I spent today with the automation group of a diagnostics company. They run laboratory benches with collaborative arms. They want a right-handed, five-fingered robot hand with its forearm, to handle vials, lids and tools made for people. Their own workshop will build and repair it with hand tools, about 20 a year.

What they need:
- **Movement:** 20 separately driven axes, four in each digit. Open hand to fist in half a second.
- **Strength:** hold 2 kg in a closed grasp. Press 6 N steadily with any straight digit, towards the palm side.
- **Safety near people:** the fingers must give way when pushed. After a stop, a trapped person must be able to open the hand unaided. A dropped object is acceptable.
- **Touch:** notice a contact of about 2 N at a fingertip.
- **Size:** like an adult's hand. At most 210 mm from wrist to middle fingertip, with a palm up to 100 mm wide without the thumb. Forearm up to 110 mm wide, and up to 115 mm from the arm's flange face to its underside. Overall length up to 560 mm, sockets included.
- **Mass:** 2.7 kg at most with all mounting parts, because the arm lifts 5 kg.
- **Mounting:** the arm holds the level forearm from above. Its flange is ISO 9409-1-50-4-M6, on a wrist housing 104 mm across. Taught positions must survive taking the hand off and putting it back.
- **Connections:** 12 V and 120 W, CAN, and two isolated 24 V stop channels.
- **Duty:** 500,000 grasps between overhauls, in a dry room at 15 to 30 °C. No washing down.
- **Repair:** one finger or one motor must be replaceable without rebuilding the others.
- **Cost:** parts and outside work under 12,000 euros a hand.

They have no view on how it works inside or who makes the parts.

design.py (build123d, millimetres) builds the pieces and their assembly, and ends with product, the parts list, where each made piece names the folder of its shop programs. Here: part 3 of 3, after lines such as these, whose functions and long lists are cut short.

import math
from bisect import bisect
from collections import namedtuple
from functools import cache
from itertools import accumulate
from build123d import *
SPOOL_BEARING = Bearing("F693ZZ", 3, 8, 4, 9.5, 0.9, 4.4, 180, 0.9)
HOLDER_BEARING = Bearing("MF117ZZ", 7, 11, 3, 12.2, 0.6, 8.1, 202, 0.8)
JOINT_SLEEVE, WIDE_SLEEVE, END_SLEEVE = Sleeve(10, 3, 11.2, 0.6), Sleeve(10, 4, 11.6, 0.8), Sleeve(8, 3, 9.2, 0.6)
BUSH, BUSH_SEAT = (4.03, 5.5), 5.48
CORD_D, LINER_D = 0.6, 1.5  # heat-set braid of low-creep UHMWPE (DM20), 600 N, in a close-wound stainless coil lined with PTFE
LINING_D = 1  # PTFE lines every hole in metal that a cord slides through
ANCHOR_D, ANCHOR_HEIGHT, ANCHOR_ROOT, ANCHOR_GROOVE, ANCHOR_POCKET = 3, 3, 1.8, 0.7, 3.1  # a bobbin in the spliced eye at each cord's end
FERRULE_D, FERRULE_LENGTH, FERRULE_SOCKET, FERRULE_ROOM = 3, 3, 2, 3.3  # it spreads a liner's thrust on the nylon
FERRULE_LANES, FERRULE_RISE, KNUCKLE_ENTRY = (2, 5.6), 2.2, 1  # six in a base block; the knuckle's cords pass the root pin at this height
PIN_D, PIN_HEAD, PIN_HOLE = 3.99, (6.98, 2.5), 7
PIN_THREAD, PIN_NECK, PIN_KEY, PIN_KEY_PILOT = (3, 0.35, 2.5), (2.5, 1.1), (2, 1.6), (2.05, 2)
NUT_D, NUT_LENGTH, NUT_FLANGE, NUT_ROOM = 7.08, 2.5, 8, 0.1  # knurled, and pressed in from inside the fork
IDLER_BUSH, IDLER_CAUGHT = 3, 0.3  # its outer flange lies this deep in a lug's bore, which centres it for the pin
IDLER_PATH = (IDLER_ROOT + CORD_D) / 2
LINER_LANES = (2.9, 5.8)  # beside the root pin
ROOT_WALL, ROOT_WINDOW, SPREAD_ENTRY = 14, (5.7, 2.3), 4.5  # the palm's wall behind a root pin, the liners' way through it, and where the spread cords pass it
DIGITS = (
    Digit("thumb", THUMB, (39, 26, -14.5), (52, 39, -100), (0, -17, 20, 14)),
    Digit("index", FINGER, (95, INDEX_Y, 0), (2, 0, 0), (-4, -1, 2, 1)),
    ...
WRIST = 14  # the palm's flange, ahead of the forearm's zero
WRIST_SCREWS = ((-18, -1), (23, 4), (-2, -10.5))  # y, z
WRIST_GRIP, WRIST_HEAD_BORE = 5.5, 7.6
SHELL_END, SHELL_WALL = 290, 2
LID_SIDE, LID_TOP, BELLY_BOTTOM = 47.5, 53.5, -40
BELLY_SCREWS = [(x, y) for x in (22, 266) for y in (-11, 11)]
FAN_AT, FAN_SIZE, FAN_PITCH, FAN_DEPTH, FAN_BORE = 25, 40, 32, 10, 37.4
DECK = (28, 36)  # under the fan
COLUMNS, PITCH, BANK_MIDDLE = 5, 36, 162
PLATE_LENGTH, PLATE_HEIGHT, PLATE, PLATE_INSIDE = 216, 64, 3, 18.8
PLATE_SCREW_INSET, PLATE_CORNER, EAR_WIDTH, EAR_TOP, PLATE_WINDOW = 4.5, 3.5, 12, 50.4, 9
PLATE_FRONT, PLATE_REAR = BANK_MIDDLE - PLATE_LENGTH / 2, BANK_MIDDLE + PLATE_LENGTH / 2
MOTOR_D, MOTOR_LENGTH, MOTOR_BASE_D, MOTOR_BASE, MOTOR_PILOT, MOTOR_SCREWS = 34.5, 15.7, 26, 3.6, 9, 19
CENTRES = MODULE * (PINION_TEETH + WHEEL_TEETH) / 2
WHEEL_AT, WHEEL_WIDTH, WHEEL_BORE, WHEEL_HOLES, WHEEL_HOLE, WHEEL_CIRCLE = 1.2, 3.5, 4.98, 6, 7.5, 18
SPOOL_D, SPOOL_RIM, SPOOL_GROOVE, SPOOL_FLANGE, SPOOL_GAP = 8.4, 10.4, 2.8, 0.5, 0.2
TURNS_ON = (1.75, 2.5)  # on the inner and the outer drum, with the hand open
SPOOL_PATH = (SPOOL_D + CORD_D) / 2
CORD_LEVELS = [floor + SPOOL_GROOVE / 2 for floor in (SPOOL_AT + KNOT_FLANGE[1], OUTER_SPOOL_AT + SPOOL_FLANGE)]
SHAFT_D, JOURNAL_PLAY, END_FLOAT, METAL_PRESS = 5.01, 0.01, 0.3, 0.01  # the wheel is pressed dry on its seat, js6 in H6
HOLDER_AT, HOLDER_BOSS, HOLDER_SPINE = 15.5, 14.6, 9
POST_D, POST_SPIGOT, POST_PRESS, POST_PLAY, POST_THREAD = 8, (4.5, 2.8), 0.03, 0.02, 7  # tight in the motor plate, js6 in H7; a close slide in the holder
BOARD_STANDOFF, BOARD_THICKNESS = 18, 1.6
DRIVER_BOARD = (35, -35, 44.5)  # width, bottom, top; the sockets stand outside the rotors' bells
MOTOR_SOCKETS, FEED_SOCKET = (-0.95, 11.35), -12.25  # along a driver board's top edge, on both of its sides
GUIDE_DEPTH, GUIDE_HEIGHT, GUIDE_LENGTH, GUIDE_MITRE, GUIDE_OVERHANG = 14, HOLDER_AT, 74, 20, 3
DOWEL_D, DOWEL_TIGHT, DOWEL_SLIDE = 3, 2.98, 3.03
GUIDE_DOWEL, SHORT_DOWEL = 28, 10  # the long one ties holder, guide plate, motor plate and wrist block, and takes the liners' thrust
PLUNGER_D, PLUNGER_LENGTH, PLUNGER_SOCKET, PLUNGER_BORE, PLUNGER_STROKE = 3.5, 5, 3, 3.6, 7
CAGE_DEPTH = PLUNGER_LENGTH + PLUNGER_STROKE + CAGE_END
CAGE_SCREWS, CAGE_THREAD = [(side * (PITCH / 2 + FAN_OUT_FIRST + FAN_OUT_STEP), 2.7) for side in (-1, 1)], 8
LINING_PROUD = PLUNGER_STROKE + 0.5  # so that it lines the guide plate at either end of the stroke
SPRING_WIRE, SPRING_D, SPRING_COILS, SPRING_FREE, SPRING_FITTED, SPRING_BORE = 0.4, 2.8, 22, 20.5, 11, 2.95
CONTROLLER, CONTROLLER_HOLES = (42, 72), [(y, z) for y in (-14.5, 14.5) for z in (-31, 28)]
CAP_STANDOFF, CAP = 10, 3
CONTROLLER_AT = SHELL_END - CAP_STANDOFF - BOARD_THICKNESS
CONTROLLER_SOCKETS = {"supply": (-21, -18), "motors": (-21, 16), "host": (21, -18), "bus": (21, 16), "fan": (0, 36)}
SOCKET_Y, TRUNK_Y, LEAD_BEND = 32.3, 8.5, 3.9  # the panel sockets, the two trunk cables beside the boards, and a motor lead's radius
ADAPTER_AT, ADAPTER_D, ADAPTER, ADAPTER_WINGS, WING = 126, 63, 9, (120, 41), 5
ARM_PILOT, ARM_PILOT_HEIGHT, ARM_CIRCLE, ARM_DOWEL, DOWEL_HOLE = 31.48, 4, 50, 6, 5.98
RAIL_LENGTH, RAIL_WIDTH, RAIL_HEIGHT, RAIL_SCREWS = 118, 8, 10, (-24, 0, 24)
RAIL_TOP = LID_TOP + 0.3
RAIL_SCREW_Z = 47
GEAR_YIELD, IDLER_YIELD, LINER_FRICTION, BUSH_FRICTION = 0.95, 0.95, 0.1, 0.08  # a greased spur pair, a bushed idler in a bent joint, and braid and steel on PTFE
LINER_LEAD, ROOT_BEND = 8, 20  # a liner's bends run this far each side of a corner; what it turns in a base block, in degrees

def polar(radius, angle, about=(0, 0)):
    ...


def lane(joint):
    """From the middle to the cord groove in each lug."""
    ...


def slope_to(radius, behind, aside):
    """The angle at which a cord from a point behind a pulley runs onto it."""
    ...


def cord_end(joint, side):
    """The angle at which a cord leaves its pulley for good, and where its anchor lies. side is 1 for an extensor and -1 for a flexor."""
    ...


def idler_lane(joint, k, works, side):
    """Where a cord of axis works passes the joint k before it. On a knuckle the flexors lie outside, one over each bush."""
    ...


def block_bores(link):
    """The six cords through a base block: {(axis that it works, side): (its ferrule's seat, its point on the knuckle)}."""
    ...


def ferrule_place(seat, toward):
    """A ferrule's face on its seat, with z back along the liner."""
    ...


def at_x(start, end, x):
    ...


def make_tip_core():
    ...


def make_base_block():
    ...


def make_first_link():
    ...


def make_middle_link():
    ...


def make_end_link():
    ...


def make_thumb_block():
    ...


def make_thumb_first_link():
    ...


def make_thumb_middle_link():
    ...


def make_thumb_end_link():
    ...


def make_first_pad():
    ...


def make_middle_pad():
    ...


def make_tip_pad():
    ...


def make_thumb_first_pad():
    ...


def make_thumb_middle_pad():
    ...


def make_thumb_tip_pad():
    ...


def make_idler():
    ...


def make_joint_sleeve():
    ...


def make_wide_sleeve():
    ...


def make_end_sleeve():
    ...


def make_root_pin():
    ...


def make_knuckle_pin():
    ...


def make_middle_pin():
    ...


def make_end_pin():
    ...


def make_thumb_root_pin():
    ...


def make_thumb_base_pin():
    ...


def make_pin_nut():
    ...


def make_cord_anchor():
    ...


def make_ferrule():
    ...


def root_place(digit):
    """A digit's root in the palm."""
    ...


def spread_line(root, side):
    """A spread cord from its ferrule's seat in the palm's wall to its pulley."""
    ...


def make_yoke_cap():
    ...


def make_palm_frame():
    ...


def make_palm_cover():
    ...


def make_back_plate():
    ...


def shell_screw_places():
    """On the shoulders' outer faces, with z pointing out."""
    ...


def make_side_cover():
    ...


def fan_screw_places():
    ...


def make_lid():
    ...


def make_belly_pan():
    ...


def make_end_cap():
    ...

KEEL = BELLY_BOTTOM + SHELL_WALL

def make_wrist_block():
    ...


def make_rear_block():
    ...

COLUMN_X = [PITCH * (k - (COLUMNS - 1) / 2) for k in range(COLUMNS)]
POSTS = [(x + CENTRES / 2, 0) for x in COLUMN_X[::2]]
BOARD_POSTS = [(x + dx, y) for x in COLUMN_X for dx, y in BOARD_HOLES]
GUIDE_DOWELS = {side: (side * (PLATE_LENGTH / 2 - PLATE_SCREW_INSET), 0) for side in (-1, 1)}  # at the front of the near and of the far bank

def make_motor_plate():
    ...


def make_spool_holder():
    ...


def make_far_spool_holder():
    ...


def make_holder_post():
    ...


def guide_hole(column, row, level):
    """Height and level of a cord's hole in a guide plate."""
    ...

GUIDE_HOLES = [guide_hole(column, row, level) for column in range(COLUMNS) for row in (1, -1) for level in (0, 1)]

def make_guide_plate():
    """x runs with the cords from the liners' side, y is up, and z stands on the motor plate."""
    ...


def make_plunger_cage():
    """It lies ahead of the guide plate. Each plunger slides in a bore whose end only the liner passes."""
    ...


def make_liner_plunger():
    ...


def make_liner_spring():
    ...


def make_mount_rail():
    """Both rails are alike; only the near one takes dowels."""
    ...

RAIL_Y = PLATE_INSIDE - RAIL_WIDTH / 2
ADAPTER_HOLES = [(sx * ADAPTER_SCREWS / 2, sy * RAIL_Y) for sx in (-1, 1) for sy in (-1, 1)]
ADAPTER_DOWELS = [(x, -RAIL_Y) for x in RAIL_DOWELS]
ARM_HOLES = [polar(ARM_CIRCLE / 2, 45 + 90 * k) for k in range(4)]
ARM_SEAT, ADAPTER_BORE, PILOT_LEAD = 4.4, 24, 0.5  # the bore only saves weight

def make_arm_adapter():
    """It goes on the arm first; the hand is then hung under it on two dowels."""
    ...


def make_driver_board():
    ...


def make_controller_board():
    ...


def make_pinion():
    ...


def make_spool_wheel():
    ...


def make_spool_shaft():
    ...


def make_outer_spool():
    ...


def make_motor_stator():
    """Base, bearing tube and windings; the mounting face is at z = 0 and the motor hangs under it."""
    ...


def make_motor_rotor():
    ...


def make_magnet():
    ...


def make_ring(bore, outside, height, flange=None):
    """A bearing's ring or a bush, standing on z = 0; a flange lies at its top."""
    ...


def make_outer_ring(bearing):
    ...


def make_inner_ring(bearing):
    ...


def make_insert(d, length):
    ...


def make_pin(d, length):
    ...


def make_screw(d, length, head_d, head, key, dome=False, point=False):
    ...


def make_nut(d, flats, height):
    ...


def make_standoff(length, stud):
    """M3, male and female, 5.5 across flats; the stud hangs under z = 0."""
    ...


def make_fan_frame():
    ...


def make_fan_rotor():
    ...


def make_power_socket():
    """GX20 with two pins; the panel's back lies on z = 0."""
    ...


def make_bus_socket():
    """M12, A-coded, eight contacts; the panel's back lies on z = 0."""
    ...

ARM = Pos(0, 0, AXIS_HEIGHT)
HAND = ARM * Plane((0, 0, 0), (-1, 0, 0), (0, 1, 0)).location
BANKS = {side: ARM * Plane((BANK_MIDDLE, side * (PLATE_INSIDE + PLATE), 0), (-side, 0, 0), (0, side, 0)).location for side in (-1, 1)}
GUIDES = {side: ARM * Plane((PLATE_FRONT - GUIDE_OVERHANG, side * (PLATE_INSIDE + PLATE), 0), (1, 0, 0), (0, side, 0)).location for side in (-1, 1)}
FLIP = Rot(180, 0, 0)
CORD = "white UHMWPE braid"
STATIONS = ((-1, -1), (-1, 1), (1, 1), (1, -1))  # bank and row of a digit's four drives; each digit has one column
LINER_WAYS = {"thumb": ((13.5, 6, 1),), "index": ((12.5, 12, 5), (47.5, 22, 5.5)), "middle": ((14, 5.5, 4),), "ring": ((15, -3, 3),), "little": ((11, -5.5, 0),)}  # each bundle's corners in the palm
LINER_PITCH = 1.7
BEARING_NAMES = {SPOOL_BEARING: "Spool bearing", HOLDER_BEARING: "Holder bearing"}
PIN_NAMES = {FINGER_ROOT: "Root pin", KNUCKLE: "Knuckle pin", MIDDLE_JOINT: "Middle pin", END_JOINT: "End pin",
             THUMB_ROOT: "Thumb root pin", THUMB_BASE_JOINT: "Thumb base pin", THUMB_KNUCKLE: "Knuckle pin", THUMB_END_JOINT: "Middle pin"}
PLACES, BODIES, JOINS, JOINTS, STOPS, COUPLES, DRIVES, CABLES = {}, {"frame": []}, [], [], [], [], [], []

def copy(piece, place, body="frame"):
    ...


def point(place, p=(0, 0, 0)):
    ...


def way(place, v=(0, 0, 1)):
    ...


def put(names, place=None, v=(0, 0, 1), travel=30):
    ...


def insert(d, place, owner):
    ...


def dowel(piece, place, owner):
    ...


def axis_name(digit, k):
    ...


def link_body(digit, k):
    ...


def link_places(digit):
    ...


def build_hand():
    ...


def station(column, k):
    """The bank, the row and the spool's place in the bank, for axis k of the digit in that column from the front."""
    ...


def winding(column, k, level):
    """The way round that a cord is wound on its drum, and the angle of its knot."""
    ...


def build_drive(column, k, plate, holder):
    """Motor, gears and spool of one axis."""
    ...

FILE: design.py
def build_bank(side):
    """Ten drives and their guide plate: a unit that swings off the frame on its liners."""
    bank = BANKS[side]
    plate, holder = copy("Motor plate", bank), copy("Spool holder" if side < 0 else "Far spool holder", bank * Pos(0, 0, HOLDER_AT))
    guide = copy("Guide plate", GUIDES[side])
    pin = dowel("Guide dowel", bank * Pos(*GUIDE_DOWELS[side], HOLDER_AT + PLATE - GUIDE_DOWEL), guide)
    steps = [put(plate), put([dowel("Holder post", bank * Pos(x, y), plate) for x, y in POSTS], bank, travel=10)]
    if side < 0:
        steps.append(put([copy("Board post", bank * Pos(x, y, -PLATE) * FLIP) for x, y in BOARD_POSTS], bank, (0, 0, -1), 10))
    drives = [build_drive(column, k, plate, holder) for column in range(COLUMNS) for k in range(4) if STATIONS[k][0] == side]
    steps += [step for own, _, _ in drives for step in own]
    bores = [GUIDES[side] * Pos(0, y, z) * Rot(0, -90, 0) for y, z in GUIDE_HOLES]
    springs, cage = [copy("Liner spring", bore * Pos(0, 0, -SPRING_FITTED)) for bore in bores], copy("Plunger cage", GUIDES[side])
    screws = [copy("Cage screw", GUIDES[side] * Pos(-CAGE_DEPTH, y, z) * Rot(0, -90, 0)) for y, z in CAGE_SCREWS]
    sprung = [put(springs, bores[0], travel=20), {"group": cage, "steps": [put(cage), put([copy("Liner plunger", bore) for bore in bores], bores[0], (0, 0, -1), 12)]},
              put(f"@{cage}", bores[0], travel=15), put(screws, bores[0], travel=25)]
    steps += [{"group": guide, "steps": [put(guide), put(pin, bank), *sprung]}, put(f"@{guide}", bank, travel=15)]
    steps += [{"group": holder, "steps": [put(holder), *[outer for _, outer, _ in drives]]}, put(f"@{holder}", bank, travel=15),
              put([copy("Frame screw", bank * Pos(x, y, HOLDER_AT + PLATE)) for x, y in POSTS], bank, travel=15), put([clamp for _, _, clamp in drives], bank, travel=15)]
    if side < 0:
        underside = bank * Pos(0, 0, -PLATE - BOARD_STANDOFF - BOARD_THICKNESS)
        steps += [put([copy("Driver board", underside * Pos(x, 0)) for x in COLUMN_X], bank, (0, 0, -1), 15),
                  put([copy("Frame screw", underside * Pos(x, y) * FLIP) for x, y in BOARD_POSTS], bank, (0, 0, -1), 15)]
    return {"group": f"{'near' if side < 0 else 'far'} bank", "steps": steps}


def facing(p, normal):
    return ARM * Plane(p, z_dir=normal).location


def build_end_block(piece, x):
    own = copy(piece, ARM)
    steps = [put(own)]
    for side in (-1, 1):
        steps.append(put([insert(3, facing((x, side * PLATE_INSIDE, z), (0, side, 0)), own) for z in (-PITCH / 2, PITCH / 2)], ARM, (0, side, 0), 12))
    steps.append(put([insert(3, facing((at, y, KEEL), (0, 0, -1)), own) for at, y in BELLY_SCREWS if abs(at - x) < 2 * PITCH], ARM, (0, 0, -1), 12))
    return own, steps


def build_tray(piece, up):
    own = copy(piece, ARM)
    steps = [put(own)]
    for side in (-1, 1):
        places = [ARM * place * Pos(0, 0, -SHELL_WALL - 0.3) for place in shell_screw_places()[side, up]]
        steps.append(put([insert(3, place, own) for place in places], places[0], travel=15))
    return {"group": piece, "steps": steps}


def build():
    """The order of assembly, from the wrist block out."""
    front, rear, out = PLATE_FRONT + PLATE_SCREW_INSET, PLATE_REAR - PLATE_SCREW_INSET, (1, 0, 0)
    _, order = build_end_block("Wrist block", front)
    order += [build_hand(), put("@hand", ARM, (-1, 0, 0), 40), put([copy("Wrist screw", facing((WRIST_GRIP - WRIST, y, z), out)) for z, y in WRIST_SCREWS], ARM, out, 70)]
    rear_block, steps = build_end_block("Rear block", rear)
    steps.append(put([insert(3, facing((CONTROLLER_AT, y, z), out), rear_block) for y, z in CONTROLLER_HOLES], ARM, out, 12))
    for side in (-1, 1):
        steps.append(put(dowel("Short dowel", facing((rear, side * (PLATE_INSIDE + PLATE - SHORT_DOWEL), 0), (0, side, 0)), rear_block), ARM, (0, side, 0), 12))
    for side, name in ((-1, "near bank"), (1, "far bank")):
        bank, face_y, rows = BANKS[side], side * (PLATE_INSIDE + PLATE), (-PITCH / 2, PITCH / 2)
        order += [build_bank(side), put(f"@{name}", bank, travel=70),
                  put([copy("Guide screw", facing((front, face_y + side * (HOLDER_AT + PLATE), z), (0, side, 0))) for z in rows], bank, travel=35)]
        if side < 0:
            order += [{"group": "rear block", "steps": steps}, put("@rear block", ARM, (0, 1, 0), 50)]
        top = ARM * Pos(ADAPTER_AT, 0, RAIL_TOP)
        rail = copy("Mount rail", top * Pos(0, side * RAIL_Y))
        order += [put([copy("Plate screw", facing((rear, face_y, z), (0, side, 0))) for z in rows], bank), put(rail, ARM),
                  put([copy("Plate screw", facing((ADAPTER_AT + dx, face_y, RAIL_SCREW_Z), (0, side, 0))) for dx in RAIL_SCREWS], bank)]
        if side < 0:
            order.append(put([dowel("Short dowel", top * Pos(x, y, WING - 1 - SHORT_DOWEL), rail) for x, y in ADAPTER_DOWELS], ARM))
    fan = ARM * Pos(FAN_AT, 0, DECK[1])
    order += [put([copy("Fan frame", fan), copy("Fan rotor", fan)], ARM),  # the rotor spins in its frame
              put([copy("Fan screw", ARM * Pos(x, y, DECK[1] + FAN_DEPTH)) for x, y in fan_screw_places()], ARM)]
    cap = [put(copy("End cap", ARM))]
    for name, y in (("Power socket", -SOCKET_Y), ("Bus socket", SOCKET_Y)):
        cap += [put(copy(name, facing((SHELL_END, y, 0), out)), ARM, (-1, 0, 0)), put(copy(f"{name} nut", facing((SHELL_END + CAP, y, 0), out)), ARM, out)]
    order += [put(copy("Controller board", ARM * Plane.YZ.offset(CONTROLLER_AT).location), ARM, out),
              put([copy("Cap post", facing((SHELL_END - CAP_STANDOFF, y, z), out)) for y, z in CONTROLLER_HOLES], ARM, out),
              {"group": "end cap", "steps": cap}, put("@end cap", ARM, out), put([copy("Plate screw", facing((SHELL_END + CAP, y, z), out)) for y, z in CONTROLLER_HOLES], ARM, out),
              build_tray("Belly pan", -1), put("@Belly pan", ARM, (0, 0, -1)), put([copy("Frame screw", facing((x, y, BELLY_BOTTOM), (0, 0, -1))) for x, y in BELLY_SCREWS], ARM, (0, 0, -1)),
              build_tray("Lid", 1), put("@Lid", ARM, travel=40)]
    for side, turn in ((-1, Location()), (1, FLIP)):
        order.append(put(copy("Side cover", ARM * turn), ARM, (0, side, 0), 40))
        for up in (-1, 1):
            places = [ARM * place for place in shell_screw_places()[side, up]]
            order.append(put([copy("Shell screw" if k else "Nose screw", place) for k, place in enumerate(places)], places[0], travel=15))
    adapter = copy("Arm adapter", top)
    on_arm = [put(adapter), put(dowel("Adapter dowel", top * Pos(ARM_CIRCLE / 2, 0, ADAPTER - 8), adapter), ARM),
              put([copy("Arm screw", top * Pos(x, y, ARM_SEAT) * FLIP) for x, y in ARM_HOLES], ARM, (0, 0, -1))]
    return order + [{"group": "adapter", "steps": on_arm}, put("@adapter", ARM), put([copy("Adapter screw", top * Pos(x, y, WING)) for x, y in ADAPTER_HOLES], ARM)]


# ---- Cords, liners and leads

def mark(body, place, p, v=(1, 0, 0)):
    return [body, point(place, p), way(place, v)]


def on_pulley(body, place, radius, angle, y, side):
    """A cord's point on a pulley about y, running over its back (side 1) or under it (side -1)."""
    (x, z), (dx, dz) = polar(radius, angle), polar(1, angle - side * 90)
    return mark(body, place, (x, y, z), (dx, 0, dz))


def steps_between(first, last, most=60):
    count = math.ceil(abs(last - first) / most)
    return [first + (last - first) * (n + 1) / count for n in range(count)]


def beside_pin(digit, k, side):
    """Where the liner of a bending joint passes the palm's wall, and where it passes the root pin."""
    seat, _ = block_bores(digit.links[0])[k, side]
    y = math.copysign(LINER_LANES[k == 1], seat.Y)
    return Vector(-ROOT_WALL - 1, 0.75 * y, side * LINER_D * 0.8), Vector(0, y, side * (KNUCKLE_ENTRY if k == 1 else LINER_D))

def way_in_digit(digit, k, side):
    """A cord from behind its digit's root to its anchor, and how many of its points lie in the liner."""
    root, places, block_link = HAND * root_place(digit), link_places(digit), digit.links[0]
    joint, body = digit.links[k].root, link_body(digit, k)
    leave, (u, v) = cord_end(joint, side)
    du, dv = polar(1, leave - side * 90)
    if k == 0:
        seat, end = spread_line(joint, side)
        marks = [mark("frame", root, at_x(seat, end, x), end - seat) for x in (-ROOT_WALL - 1, seat.X + FERRULE_SOCKET - FERRULE_LENGTH - 0.1, end.X)]
        for angle in steps_between(math.degrees(math.atan2(end.Y, end.X)) - digit.pose[0], leave):
            marks.append(mark(body, places[0], (*polar(joint.pulley, angle), end.Z), (*polar(1, angle - side * 90), 0)))
        return marks + [mark(body, places[0], (u - du * ANCHOR_ROOT / 2, v - dv * ANCHOR_ROOT / 2, end.Z), (du, dv, 0))], 2
    seat, end = block_bores(block_link)[k, side]
    base, ferrule, (wall, pin) = link_body(digit, 0), places[0] * ferrule_place(seat, end), beside_pin(digit, k, side)
    marks = [mark("frame", root, wall), mark(base, root * Rot(0, 0, digit.pose[0] * 0.7), pin, seat - pin)]
    marks += [mark(base, ferrule, (0, 0, z), (0, 0, -1)) for z in (FERRULE_LENGTH, FERRULE_LENGTH - FERRULE_SOCKET + 0.1)]
    for n in range(1, k):  # once round an idler on each joint that it passes
        y = idler_lane(digit.links[n].root, n, k, side)
        hub = places[n - 1] * Pos(digit.links[n - 1].length, 0, 0)
        marks += [on_pulley(link_body(digit, n - 1), hub, IDLER_PATH, side * 90 * (1 - quarter), y + CORD_D * (quarter / 4 - 0.5), side) for quarter in range(4)]
        marks.append(on_pulley(link_body(digit, n), places[n], IDLER_PATH, side * 90, y + CORD_D / 2, side))
    length, y = digit.links[k - 1].length, side * lane(joint)
    onto = side * (90 + slope_to(joint.pulley, length, IDLER_PATH if k > 1 else KNUCKLE_ENTRY))
    marks.append(on_pulley(link_body(digit, k - 1), places[k - 1] * Pos(length, 0, 0), joint.pulley, onto, y, side))
    marks += [on_pulley(body, places[k], joint.pulley, angle, y, side) for angle in steps_between(onto + digit.pose[k], leave)]
    return marks + [mark(body, places[k], (u - du * ANCHOR_ROOT / 2, y, v - dv * ANCHOR_ROOT / 2), (du, 0, dv))], 4


def cord_level(k, side):
    return int((side > 0) == (k > 0))


def plunger_place(column, k, side):
    """The foot of a cord's plunger, with x back along the cord."""
    bank, row, _ = station(column, k)
    y, z = guide_hole(column, row, cord_level(k, side))
    return GUIDES[bank] * Pos(0, -bank * y, z)


def liner_corners(column, k, side):
    """A liner runs straight from its cage to the wrist and on to its digit's root, with an easy bend at each corner."""
    digit, (bank, row, _) = DIGITS[column], station(column, k)
    wall = at_x(*spread_line(digit.links[0].root, side), -ROOT_WALL - 1) if k == 0 else beside_pin(digit, k, side)[0]
    aside, over = row * (2 + side) * LINER_PITCH / 2, bank * LINER_PITCH / 2
    root, start = HAND * root_place(digit), plunger_place(column, k, side) * Pos(-CAGE_DEPTH, 0, 0)
    places = [start, start * Pos(-LINER_LEAD - 1, 0, 0), *[HAND * Pos(x, y + aside, z + over) for x, y, z in LINER_WAYS[digit.name]], root * Pos(wall - (LINER_LEAD - 2, 0, 0)), root * Pos(wall)]
    return [place.position for place in places]


def bends(corners):
    """Each corner, with the directions in and out of it."""
    return [(b, (b - a).normalized(), (c - b).normalized()) for a, b, c in zip(corners, corners[1:], corners[2:])]


def efficiency(column, k):
    """What reaches a joint of its motor's torque, through the gears, the worse of its two liners, its idlers and its own bushes."""
    turning = max(sum(into.get_angle(out) for _, into, out in bends(liner_corners(column, k, side))) for side in (-1, 1)) + ROOT_BEND * (k > 0)
    bushes = 1 - BUSH_FRICTION * PIN_D / 2 / DIGITS[column].links[k].root.pulley
    return GEAR_YIELD * math.exp(-LINER_FRICTION * math.radians(turning)) * IDLER_YIELD ** max(k - 1, 0) * bushes


def tendon(column, k, side):
    """One cord from its spool to its anchor, and its liner from the guide plate to the digit's root."""
    digit, level = DIGITS[column], cord_level(k, side)
    bank, row, (x, y) = station(column, k)
    (spin, knot), at = winding(column, k, level), BANKS[bank] * Pos(x, y, CORD_LEVELS[level])
    quarters = [(knot + spin * 90 * n, (1 - 2 * level) * (CORD_D * n / 4 - (SPOOL_GROOVE - CORD_D) / 2 + 0.05)) for n in range(round(4 * TURNS_ON[level]) + 1)]
    wound = [mark(f"{axis_name(digit, k)} spool" if not n else "frame", at, (*polar(SPOOL_PATH, angle), z), (*polar(1, angle + spin * 90), 0)) for n, (angle, z) in enumerate(quarters)]
    plunger, corners = plunger_place(column, k, side), liner_corners(column, k, side)
    mouth = plunger * Pos(GUIDE_DEPTH + 1, 0, 0)
    lie = (mouth.position - Vector(wound[-1][1])).normalized()
    in_guide = [mark("frame", Location(), mouth.position - lie * (LINING_PROUD - 1), lie), *[mark("frame", plunger, (depth, 0, 0), (-1, 0, 0)) for depth in (GUIDE_DEPTH, PLUNGER_SOCKET - PLUNGER_LENGTH - 0.1)]]
    run = []
    for n, (corner, into, out) in enumerate(bends(corners)):
        lead = min(LINER_LEAD, *[(corner - corners[m]).length / (2.1 if 0 < m < len(corners) - 1 else 1.1) for m in (n, n + 2)])
        run += [mark("frame", Location(), corner - into * lead, into), mark("frame", Location(), corner + out * lead, out)]
    in_digit, lined = way_in_digit(digit, k, side)
    CABLES.append({"d": CORD_D, "finish": CORD, "through": wound + in_guide + run + in_digit})
    CABLES.append({"d": LINER_D, "finish": "stainless steel", "through": in_guide[-1:] + run + in_digit[:lined]})
    CABLES.append({"d": LINING_D, "finish": "white PTFE", "through": in_guide})


def motor_lead(column, k):
    """A single lead, from a motor's base to its socket on the driver board's top edge."""
    side, row, (x, y) = station(column, k)
    motor, board, under = BANKS[side] * Pos(x + CENTRES, 0), -PLATE - BOARD_STANDOFF, -PLATE - 1.8
    socket, top = -side * MOTOR_SOCKETS[side != row] - CENTRES / 2, DRIVER_BOARD[2]
    points = [((*polar(MOTOR_BASE_D / 2 + 0.4, 115, (0, y)), under), (-0.45, 1, 0))]
    if row < 0:  # past the base of the motor above
        points += [((-16, y + PITCH, under), (0, 1, 0)), ((-12.5, 29, under), (0, 1, 0))]
    sideways = (socket + 9) / 30 if row > 0 else (socket + 12.5) / 14
    points += [((socket / 2 - 6.5, 35.8, under - 3.7), (sideways, 0.1, -1)), ((socket, top, board + 1 + 2 * LEAD_BEND), (0, 1, 0)),
               ((socket, top + LEAD_BEND, board + 1 + LEAD_BEND), (0, 0, -1)), ((socket, top, board + 1), (0, -1, 0))]
    CABLES.append({"d": 1.2, "finish": "black silicone", "through": [mark("frame", motor, p, v) for p, v in points]})


def lead(d, finish, *points):
    CABLES.append({"d": d, "finish": finish, "through": [mark("frame", ARM, p, v) for p, v in points]})


def harness():
    """Motor power runs along the near side of the boards, the bus along the far side, with a tap at each board."""
    top, plug, ahead, up, down = DRIVER_BOARD[2], CONTROLLER_AT + BOARD_THICKNESS + 2.5, (-1, 0, 0), (0, 0, 1), (0, 0, -1)
    trunk, bend = top - 1.5, 9
    for side, name, d, tap, finish in ((-1, "motors", 2.6, 1.4, "red silicone"), (1, "bus", 2, 1.2, "grey PVC")):
        sockets = [BANK_MIDDLE + x + FEED_SOCKET for x in COLUMN_X]
        y, z = CONTROLLER_SOCKETS[name]
        lead(d, finish, ((plug, y, z), (0, side, 0)), ((plug, y + side * bend, z + bend), up), ((plug, y + side * bend, trunk - bend), up), ((plug, y, trunk), (0, -side, 0)),
             ((plug - 15, side * TRUNK_Y, trunk), ahead), ((sockets[0] + 14, side * TRUNK_Y, trunk), ahead))
        for x in sockets:
            lead(tap, finish, ((x + 15, side * TRUNK_Y, trunk), ahead), ((x + 4.5, side * 2.5, top + 4.5), ahead), ((x, side * 1.8, top), down))
    y, z = CONTROLLER_SOCKETS["fan"]
    for aside, finish in ((-0.6, "red PVC"), (0.6, "black PVC")):
        lead(1, finish, ((plug, y + aside, z), up), ((plug - 11, y + aside, top + 5.5), ahead), ((72, y + aside, top + 5.5), ahead), ((55, 9 + aside, top - 2), ahead), ((FAN_AT + FAN_SIZE / 2 + 0.4, 9 + aside, top - 2), ahead))
    for name, d, finish, pole in (("supply", 2.2, "red silicone", 1), ("supply", 2.2, "black silicone", -1), ("host", 2.2, "grey PVC", 0)):
        (y, z), cups = CONTROLLER_SOCKETS[name], SHELL_END - 13.5
        side, z = math.copysign(1, y), z + 2.5 * pole
        lead(d, finish, ((cups, side * (SOCKET_Y + 5.5 * pole), 0), ahead), ((cups - 8, side * (SOCKET_Y + 2 * pole), z / 2), down), ((cups - 1, side * (SOCKET_Y + 1), z), (1, 0, 0)),
             ((plug, y + side * 4, z), (0, -side, 0)), ((plug, y, z), (0, -side, 0)))


SCREWS = {  # standard, then d, length, head diameter, head height, key, domed, pointed
    "Motor screw": ("ISO7380 M2.5x6", 2.5, 6, 4.7, 1.4, 1.5, True), "Frame screw": ("ISO7380 M3x6", 3, 6, 5.7, 1.65, 2, True), "Plate screw": ("ISO7380 M3x8", 3, 8, 5.7, 1.65, 2, True),
    "Shell screw": ("ISO7380 M3x6", 3, 6, 5.7, 1.65, 2, True), "Nose screw": ("ISO7380 M3x6", 3, 6, 5.7, 1.65, 2, True), "Guide screw": ("ISO7380 M3x30", 3, 30, 5.7, 1.65, 2, True),
    "Wrist screw": ("ISO4762 M4x12", 4, 12, 7, 4, 3), "Adapter screw": ("ISO4762 M4x14", 4, 14, 7, 4, 3), "Spool screw": ("ISO7380 M3x8", 3, 8, 5.7, 1.65, 2, True), "Back screw": ("ISO4762 M2x6", 2, 6, 3.8, 2, 1.5),
    "Nail screw": ("TAPPING 2.2x6.5", 2.2, 6.5, 4.2, 1.83, 0, True, True), "Thumb nail screw": ("TAPPING 2.2x9.5", 2.2, 9.5, 4.2, 1.83, 0, True, True), "Fan screw": ("TAPPING 2.9x16", 2.9, 16, 5.5, 2.41, 0, True, True),
    "Cage screw": ("ISO4762 M2.5x20", 2.5, 20, 4.5, 2.5, 2),
}


def thread(d, pitch, start, end, male=False, at=(0, 0)):
    return {"male": male, "d": d, "pitch": pitch, "from": [*at, start], "to": [*at, end]}


def made(name, material, finish):
    return {name: {"folder": name.lower().replace(" ", "_"), "material": material, "finish": finish}}


def bought(what, material, finish, grams, *threads):
    return {"bought": what, "material": material, "finish": finish, "grams": grams} | ({"threads": list(threads)} if threads else {})


def wrapped_bush(length):
    return bought(f"wrapped composite bush 4 x 5.5 x {length}, PTFE on bronze and steel", "steel, bronze and PTFE", "steel", round(0.08 * length, 2))


def post(length, stud):
    return bought(f"male-female hexagon standoff M3 x {length} + {stud}, 5.5 across flats, aluminium", "aluminium", "aluminium", round(0.065 * length, 1), thread(3, 0.5, 0, -stud, True), thread(3, 0.5, length, length - 6))


if __name__ == "__main__":
    order = build()
    for column in range(COLUMNS):
        for k in range(4):
            tendon(column, k, -1)
            tendon(column, k, 1)
            motor_lead(column, k)
    harness()

    def copies(name, shape):
        return [place * shape for place in PLACES[name]]

    screw = {name: make_screw(*sizes[1:]) for name, sizes in SCREWS.items()}
    assembly = Compound(children=[
        *copies("Wrist block", make_wrist_block()),  # Wrist block
        *copies("Palm frame", make_palm_frame()),  # Palm frame
        *copies("Palm cover", make_palm_cover()),  # Palm cover
        *copies("Back plate", make_back_plate()),  # Back plate
        *copies("Base block", make_base_block()),  # Base block
        *copies("First link", make_first_link()),  # First link
        *copies("Middle link", make_middle_link()),  # Middle link
        *copies("End link", make_end_link()),  # End link
        *copies("First pad", make_first_pad()),  # First pad
        *copies("Middle pad", make_middle_pad()),  # Middle pad
        *copies("Tip pad", make_tip_pad()),  # Tip pad
        *copies("Thumb block", make_thumb_block()),  # Thumb block
        *copies("Thumb first link", make_thumb_first_link()),  # Thumb first link
        *copies("Thumb middle link", make_thumb_middle_link()),  # Thumb middle link
        *copies("Thumb end link", make_thumb_end_link()),  # Thumb end link
        *copies("Thumb first pad", make_thumb_first_pad()),  # Thumb first pad
        *copies("Thumb middle pad", make_thumb_middle_pad()),  # Thumb middle pad
        *copies("Thumb tip pad", make_thumb_tip_pad()),  # Thumb tip pad
        *copies("Tip core", make_tip_core()),  # Tip core
        *copies("Yoke cap", make_yoke_cap()),  # Yoke cap
        *copies("Root pin", make_root_pin()),  # Root pin
        *copies("Knuckle pin", make_knuckle_pin()),  # Knuckle pin
        *copies("Middle pin", make_middle_pin()),  # Middle pin
        *copies("End pin", make_end_pin()),  # End pin
        *copies("Thumb root pin", make_thumb_root_pin()),  # Thumb root pin
        *copies("Thumb base pin", make_thumb_base_pin()),  # Thumb base pin
        *copies("Pin nut", make_pin_nut()),  # Pin nut
        *copies("Joint sleeve", make_joint_sleeve()),  # Joint sleeve
        *copies("Wide sleeve", make_wide_sleeve()),  # Wide sleeve
        *copies("End sleeve", make_end_sleeve()),  # End sleeve
        *copies("Idler", make_idler()),  # Idler
        *copies("Cord anchor", make_cord_anchor()),  # Cord anchor
        *copies("Ferrule", make_ferrule()),  # Ferrule
        *copies("Side cover", make_side_cover()),  # Side cover
        *copies("Lid", make_lid()),  # Lid
        *copies("Belly pan", make_belly_pan()),  # Belly pan
        *copies("End cap", make_end_cap()),  # End cap
        *copies("Rear block", make_rear_block()),  # Rear block
        *copies("Motor plate", make_motor_plate()),  # Motor plate
        *copies("Spool holder", make_spool_holder()),  # Spool holder
        *copies("Far spool holder", make_far_spool_holder()),  # Far spool holder
        *copies("Guide plate", make_guide_plate()),  # Guide plate
        *copies("Plunger cage", make_plunger_cage()),  # Plunger cage
        *copies("Liner plunger", make_liner_plunger()),  # Liner plunger
        *copies("Liner spring", make_liner_spring()),  # Liner spring
        *copies("Holder post", make_holder_post()),  # Holder post
        *copies("Mount rail", make_mount_rail()),  # Mount rail
        *copies("Arm adapter", make_arm_adapter()),  # Arm adapter
        *copies("Driver board", make_driver_board()),  # Driver board
        *copies("Controller board", make_controller_board()),  # Controller board
        *copies("Pinion", make_pinion()),  # Pinion
        *copies("Spool wheel", make_spool_wheel()),  # Spool wheel
        *copies("Spool shaft", make_spool_shaft()),  # Spool shaft
        *copies("Outer spool", make_outer_spool()),  # Outer spool
        *copies("Motor stator", make_motor_stator()),  # Motor stator
        *copies("Motor rotor", make_motor_rotor()),  # Motor rotor
        *copies("Fan frame", make_fan_frame()),  # Fan frame
        *copies("Fan rotor", make_fan_rotor()),  # Fan rotor
        *copies("Power socket", make_power_socket()),  # Power socket
        *copies("Bus socket", make_bus_socket()),  # Bus socket
        *copies("Encoder magnet", make_magnet()),  # Encoder magnet
        *copies("Spool bearing outer ring", make_outer_ring(SPOOL_BEARING)),  # Spool bearing outer ring
        *copies("Spool bearing inner ring", make_inner_ring(SPOOL_BEARING)),  # Spool bearing inner ring
        *copies("Holder bearing outer ring", make_outer_ring(HOLDER_BEARING)),  # Holder bearing outer ring
        *copies("Holder bearing inner ring", make_inner_ring(HOLDER_BEARING)),  # Holder bearing inner ring
        *copies("Idler bush", make_ring(*BUSH, IDLER_BUSH)),  # Idler bush
        *copies("Joint bush", make_ring(*BUSH, JOINT_SLEEVE.width)),  # Joint bush
        *copies("Wide bush", make_ring(*BUSH, WIDE_SLEEVE.width)),  # Wide bush
        *copies("Adapter dowel", make_pin(ARM_DOWEL, 12)),  # Adapter dowel
        *copies("Guide dowel", make_pin(DOWEL_D, GUIDE_DOWEL)),  # Guide dowel
        *copies("Short dowel", make_pin(DOWEL_D, SHORT_DOWEL)),  # Short dowel
        *copies("Power socket nut", make_nut(20, 23, 2)),  # Power socket nut
        *copies("Bus socket nut", make_nut(16, 19, 3)),  # Bus socket nut
        *copies("Insert M2", make_insert(2, 3)),  # Insert M2
        *copies("Insert M3", make_insert(3, 4)),  # Insert M3
        *copies("Insert M4", make_insert(4, 6)),  # Insert M4
        *copies("Board post", make_standoff(BOARD_STANDOFF, PLATE)),  # Board post
        *copies("Cap post", make_standoff(CAP_STANDOFF, 6)),  # Cap post
        *copies("Motor screw", screw["Motor screw"]),  # Motor screw
        *copies("Frame screw", screw["Frame screw"]),  # Frame screw
        *copies("Plate screw", screw["Plate screw"]),  # Plate screw
        *copies("Shell screw", screw["Shell screw"]),  # Shell screw
        *copies("Nose screw", screw["Nose screw"]),  # Nose screw
        *copies("Guide screw", screw["Guide screw"]),  # Guide screw
        *copies("Cage screw", screw["Cage screw"]),  # Cage screw
        *copies("Wrist screw", screw["Wrist screw"]),  # Wrist screw
        *copies("Adapter screw", screw["Adapter screw"]),  # Adapter screw
        *copies("Arm screw", make_screw(6, 12, 10, 4, 4)),  # Arm screw
        *copies("Spool screw", screw["Spool screw"]),  # Spool screw
        *copies("Back screw", screw["Back screw"]),  # Back screw
        *copies("Nail screw", screw["Nail screw"]),  # Nail screw
        *copies("Thumb nail screw", screw["Thumb nail screw"]),  # Thumb nail screw
        *copies("Fan screw", screw["Fan screw"]),  # Fan screw
    ])

    BLUE, BLACK, PALE, GREY, ORANGE = "#6f748f plastic", "#26241f plastic", "#d9ccb4 plastic", "#857f7a rubber", "#d9973b rubber"
    MOTOR = "brushless gimbal motor 34.5 x 15.7, 12 V, 0.08 N m at 2.3 A, hollow shaft 5 x 3"
    FAN = "axial fan 40 x 40 x 10, 12 V, 1 W, 16 m3/h, 65 Pa"
    POWER, BUS = "round power inlet for a 20 mm panel hole, 2 solder cups, 10 A", "round signal socket M12 for a 16 mm panel hole, 8 contacts, 30 V, 2 A"
    pieces = {}
    for names, material, finish in (
        (("Base block", "First link", "Middle link", "End link", "Thumb block", "Thumb first link", "Thumb middle link", "Thumb end link", "Palm frame", "Yoke cap", "Tip core"), "PA12", BLUE),
        (("First pad", "Middle pad", "Thumb first pad", "Thumb middle pad", "Palm cover"), "silicone", GREY),
        (("Tip pad", "Thumb tip pad"), "silicone", ORANGE),
        (("Back plate", "Wrist block", "Rear block", "Side cover", "Belly pan", "End cap", "Plunger cage"), "PA12", BLACK),
        (("Lid",), "PA12", PALE),
        (("Spool shaft", "Outer spool", "Holder post", "Cord anchor"), "aluminium 7075-T6", "aluminium"),
        (("Idler", "Joint sleeve", "Wide sleeve", "End sleeve"), "aluminium 7075-T6", "black anodised"),
        (("Pinion", "Spool wheel"), "alloy steel 42CrMo4", "blackened steel"),
        (PIN_NAMES.values(), "alloy steel 42CrMo4", "nickel"),
        (("Pin nut",), "stainless steel 303", "stainless steel"),
        (("Ferrule", "Liner plunger"), "brass C360", "brass"),
        (("Liner spring",), "spring steel", "steel"),
        (("Motor plate", "Spool holder", "Far spool holder", "Guide plate", "Mount rail", "Arm adapter"), "aluminium 6061-T6", "aluminium"),
        (("Driver board", "Controller board"), "FR4", "green plastic"),
    ):
        for name in names:
            pieces |= made(name, material, finish)
    pieces |= {name: {"bought": sizes[0], "finish": "blackened steel" if name in ("Nose screw", "Back screw") else "stainless steel"} for name, sizes in SCREWS.items()}
    d, pitch, length = PIN_THREAD
    pieces["Pin nut"]["threads"] = [thread(d, pitch, 0, -NUT_LENGTH)]
    for name in PIN_NAMES.values():
        pieces[name]["threads"] = [thread(d, pitch, -PIN_NECK[1], -length, True)]
    for kind, name in BEARING_NAMES.items():
        what = f"flanged ball bearing {kind.code}, {kind.bore} x {kind.outside} x {kind.width}, {kind.holds} N static"
        pieces |= {f"{name} {ring} ring": bought(what, "bearing steel", "steel", round(share * kind.grams, 2)) for ring, share in (("outer", 0.75), ("inner", 0.25))}
    pieces |= {
        "Idler bush": wrapped_bush(IDLER_BUSH), "Joint bush": wrapped_bush(JOINT_SLEEVE.width), "Wide bush": wrapped_bush(WIDE_SLEEVE.width),
        "Arm screw": bought("low head socket screw M6 x 12, DIN 7984", "steel 8.8", "blackened steel", 4.2, thread(6, 1, 0, -12, True)) | {"hosted": True},
        "Motor stator": bought(MOTOR, "aluminium, copper on silicon steel", "copper", 23, *[thread(2.5, 0.45, 0, -MOTOR_BASE, at=(0, end * MOTOR_SCREWS / 2)) for end in (-1, 1)]),
        "Motor rotor": bought(MOTOR, "steel and aluminium, with magnets", "black anodised", 18),
        "Encoder magnet": {"bought": "MAGNET 6x2.5"},  # magnetised across its diameter
        "Insert M2": {"bought": "INSERT M2x3"}, "Insert M3": {"bought": "INSERT M3x4"}, "Insert M4": {"bought": "INSERT M4x6"},
        "Adapter dowel": {"bought": "ISO2338 6x12"}, "Guide dowel": {"bought": f"ISO2338 3x{GUIDE_DOWEL}"}, "Short dowel": {"bought": f"ISO2338 3x{SHORT_DOWEL}"},
        "Board post": post(BOARD_STANDOFF, PLATE), "Cap post": post(CAP_STANDOFF, 6),
        "Fan frame": bought(FAN, "pbt, glass-filled", "black plastic", 10), "Fan rotor": bought(FAN, "pbt, glass-filled, on a steel ring magnet", "dark grey plastic", 6.8),
        "Power socket": bought(POWER, "zinc alloy, nickel plated", "nickel", 18.8, thread(20, 1, 0, 13, True)), "Power socket nut": bought("panel nut M20 x 1", "brass, nickel plated", "nickel", 2.4, thread(20, 1, 0, 2)),
        "Bus socket": bought(BUS, "brass, nickel plated", "nickel", 20.2, thread(16, 1.5, 0, 10, True)), "Bus socket nut": bought("panel nut M16 x 1.5", "brass, nickel plated", "nickel", 2.8, thread(16, 1.5, 0, 3)),
    }

    def posed(**angles):
        return {axis_name(digit, k): angle - digit.pose[k] for digit in DIGITS for k, angle in enumerate(angles.get(digit.name, digit.pose))}

    loose, easy = (0, 5, 5, 5), (0, 10, 15, 10)
    grip = dict.fromkeys(("index", "middle", "ring", "little"), (0, 62, 75, 45))
    product = {
        "name": "Five-fingered backdrivable tendon hand with forearm",
        "yearly": 20,
        "pieces": pieces,
        "bodies": BODIES,
        # The joints' pins and the screws in metal, but for the spools' clamp screws, are set with threadlocker, which has no join here
        "joins": JOINS,
        "joints": JOINTS,
        "stops": STOPS,
        "couples": COUPLES,
        "drives": DRIVES,
        "tolerances": {
            "Spool shaft": {"features": [{"at": [SHAFT_D / 2, 0, WHEEL_AT + WHEEL_WIDTH / 2], "size": "js6", "ra": 0.8}]},
            "Spool wheel": {"features": [{"at": [WHEEL_BORE / 2, 0, WHEEL_WIDTH / 2], "size": "H6", "ra": 0.8}]},
            "Holder post": {"features": [{"at": [(POST_SPIGOT[0] + POST_PRESS) / 2, 0, -POST_SPIGOT[1] / 2], "size": "js6", "ra": 0.8}]},
        },
        # The hand holds 2 kg, in the palm or shared among its five tips.
        "tools": [{"on": "Palm frame-1", "at": point(HAND, (75, 0, -35)), "payload_kg": 2},
                  *[{"on": pad, "at": point(link_places(digit)[3], (digit.links[3].length - 6, 0, -7)), "payload_kg": 0.4} for digit, pad in zip(DIGITS, ("Thumb tip pad-1", *[f"Tip pad-{n}" for n in range(1, 5)]))]],
        "carries": [{"on": ["Palm frame-1"], "newtons": 20}],
        # Supply: 12 V, 10 A from a power unit of the cell that gives 25 A into a fault; by the power socket and the red and black leads to the controller's 10 A fuse and clamp diode.
        # Motor rail: 12 V, held to 9 A in all and 4 A a board; from the controller's two stop switches in series, by the red trunk and its five taps, to a 5 A fuse on each board.
        # Logic rail: 12 V, 0.6 A behind a 1 A fuse, ahead of the stop switches, by the grey trunk; each board steps it down to 3.3 V, so that it knows its place after a stop.
        # Motors: each has a DRV8311H bridge (5 A peak, set to 4.1 A at most, current sensed in the phases) on its digit's driver board, a 6.5 A socket and a black three-core lead. No brakes.
        # Encoders: an MA730 of 14 bits on the same board, facing each rotor's magnet, with no cable. Torque and touch are worked out from the current, less each liner's friction as measured at homing.
        # Homing: at power-up each axis runs at 0.5 A onto its flat stop, the bending joints backward from the root out, then the thumb's swing, then the fingers' spread from the outside in.
        # Each axis is then run to its other stop: what the rotor turns too far is the cords' growth, which is allowed for, and from 2 mm calls for a new tension.
        # Bus: CAN FD from the controller to the five boards in the grey trunk; CAN from the host by the bus socket and the short grey lead.
        # Stop: the cell's button has two isolated 24 V channels in that same lead, one for each stop switch. The controller tests each switch alone, and latches a stop until it is reset.
        # Fan: 12 V, 0.1 A from a switch on the controller, by the thin red and black pair under the lid.
        # Heat: the fan carries off 60 W for good, which is any nine axes at their rating; a thermistor on each board and a count of each motor's current cut back what is more.
        "cables": CABLES,
        # Each cord goes in with its anchor as its digit is built, and through its liner before the back plate closes; the order lists solid pieces only
        # Before the covers go on, each outer spool is turned until its two plungers just lie home. No liner is potted, so one cord or digit can be changed alone.
        "order": order,
        "show": [
            {"move": posed(thumb=(-20, -15, 10, 5), index=(12, 0, 0, 0), middle=(4, 0, 0, 0), ring=(0, 0, 0, 0), little=(-10, 0, 0, 0)), "seconds": 0.8},
            {"move": posed(thumb=(-20, -15, 5, 0), **grip), "seconds": 1.1},
            {"move": posed(thumb=(-10, 15, 35, 45), **grip), "seconds": 0.8},
            {"move": posed(thumb=(0, 0, 10, 5), index=loose, middle=loose, ring=loose, little=loose), "seconds": 0.9},
            {"move": posed(thumb=(8, 48, 2, -8), index=(-6, 40, 33, 38), middle=(-2, 15, 20, 10), ring=easy, little=easy), "seconds": 1},
            {"move": posed(thumb=(26, 55, 2, -8), index=easy, middle=(-6, 49, 31, 28), ring=(-2, 10, 15, 10), little=(-2, 5, 10, 10)), "seconds": 0.8},
            {"move": posed(), "seconds": 1},
        ],
        "stands": False,
        "part_of": "robot arm",
        "mounted": ["Arm adapter-1"],
        "spec": {"grams": 2100, "volts": 12, "watts": 120, "mates": [["Arm adapter-1", "PCD 50"]]},
    }
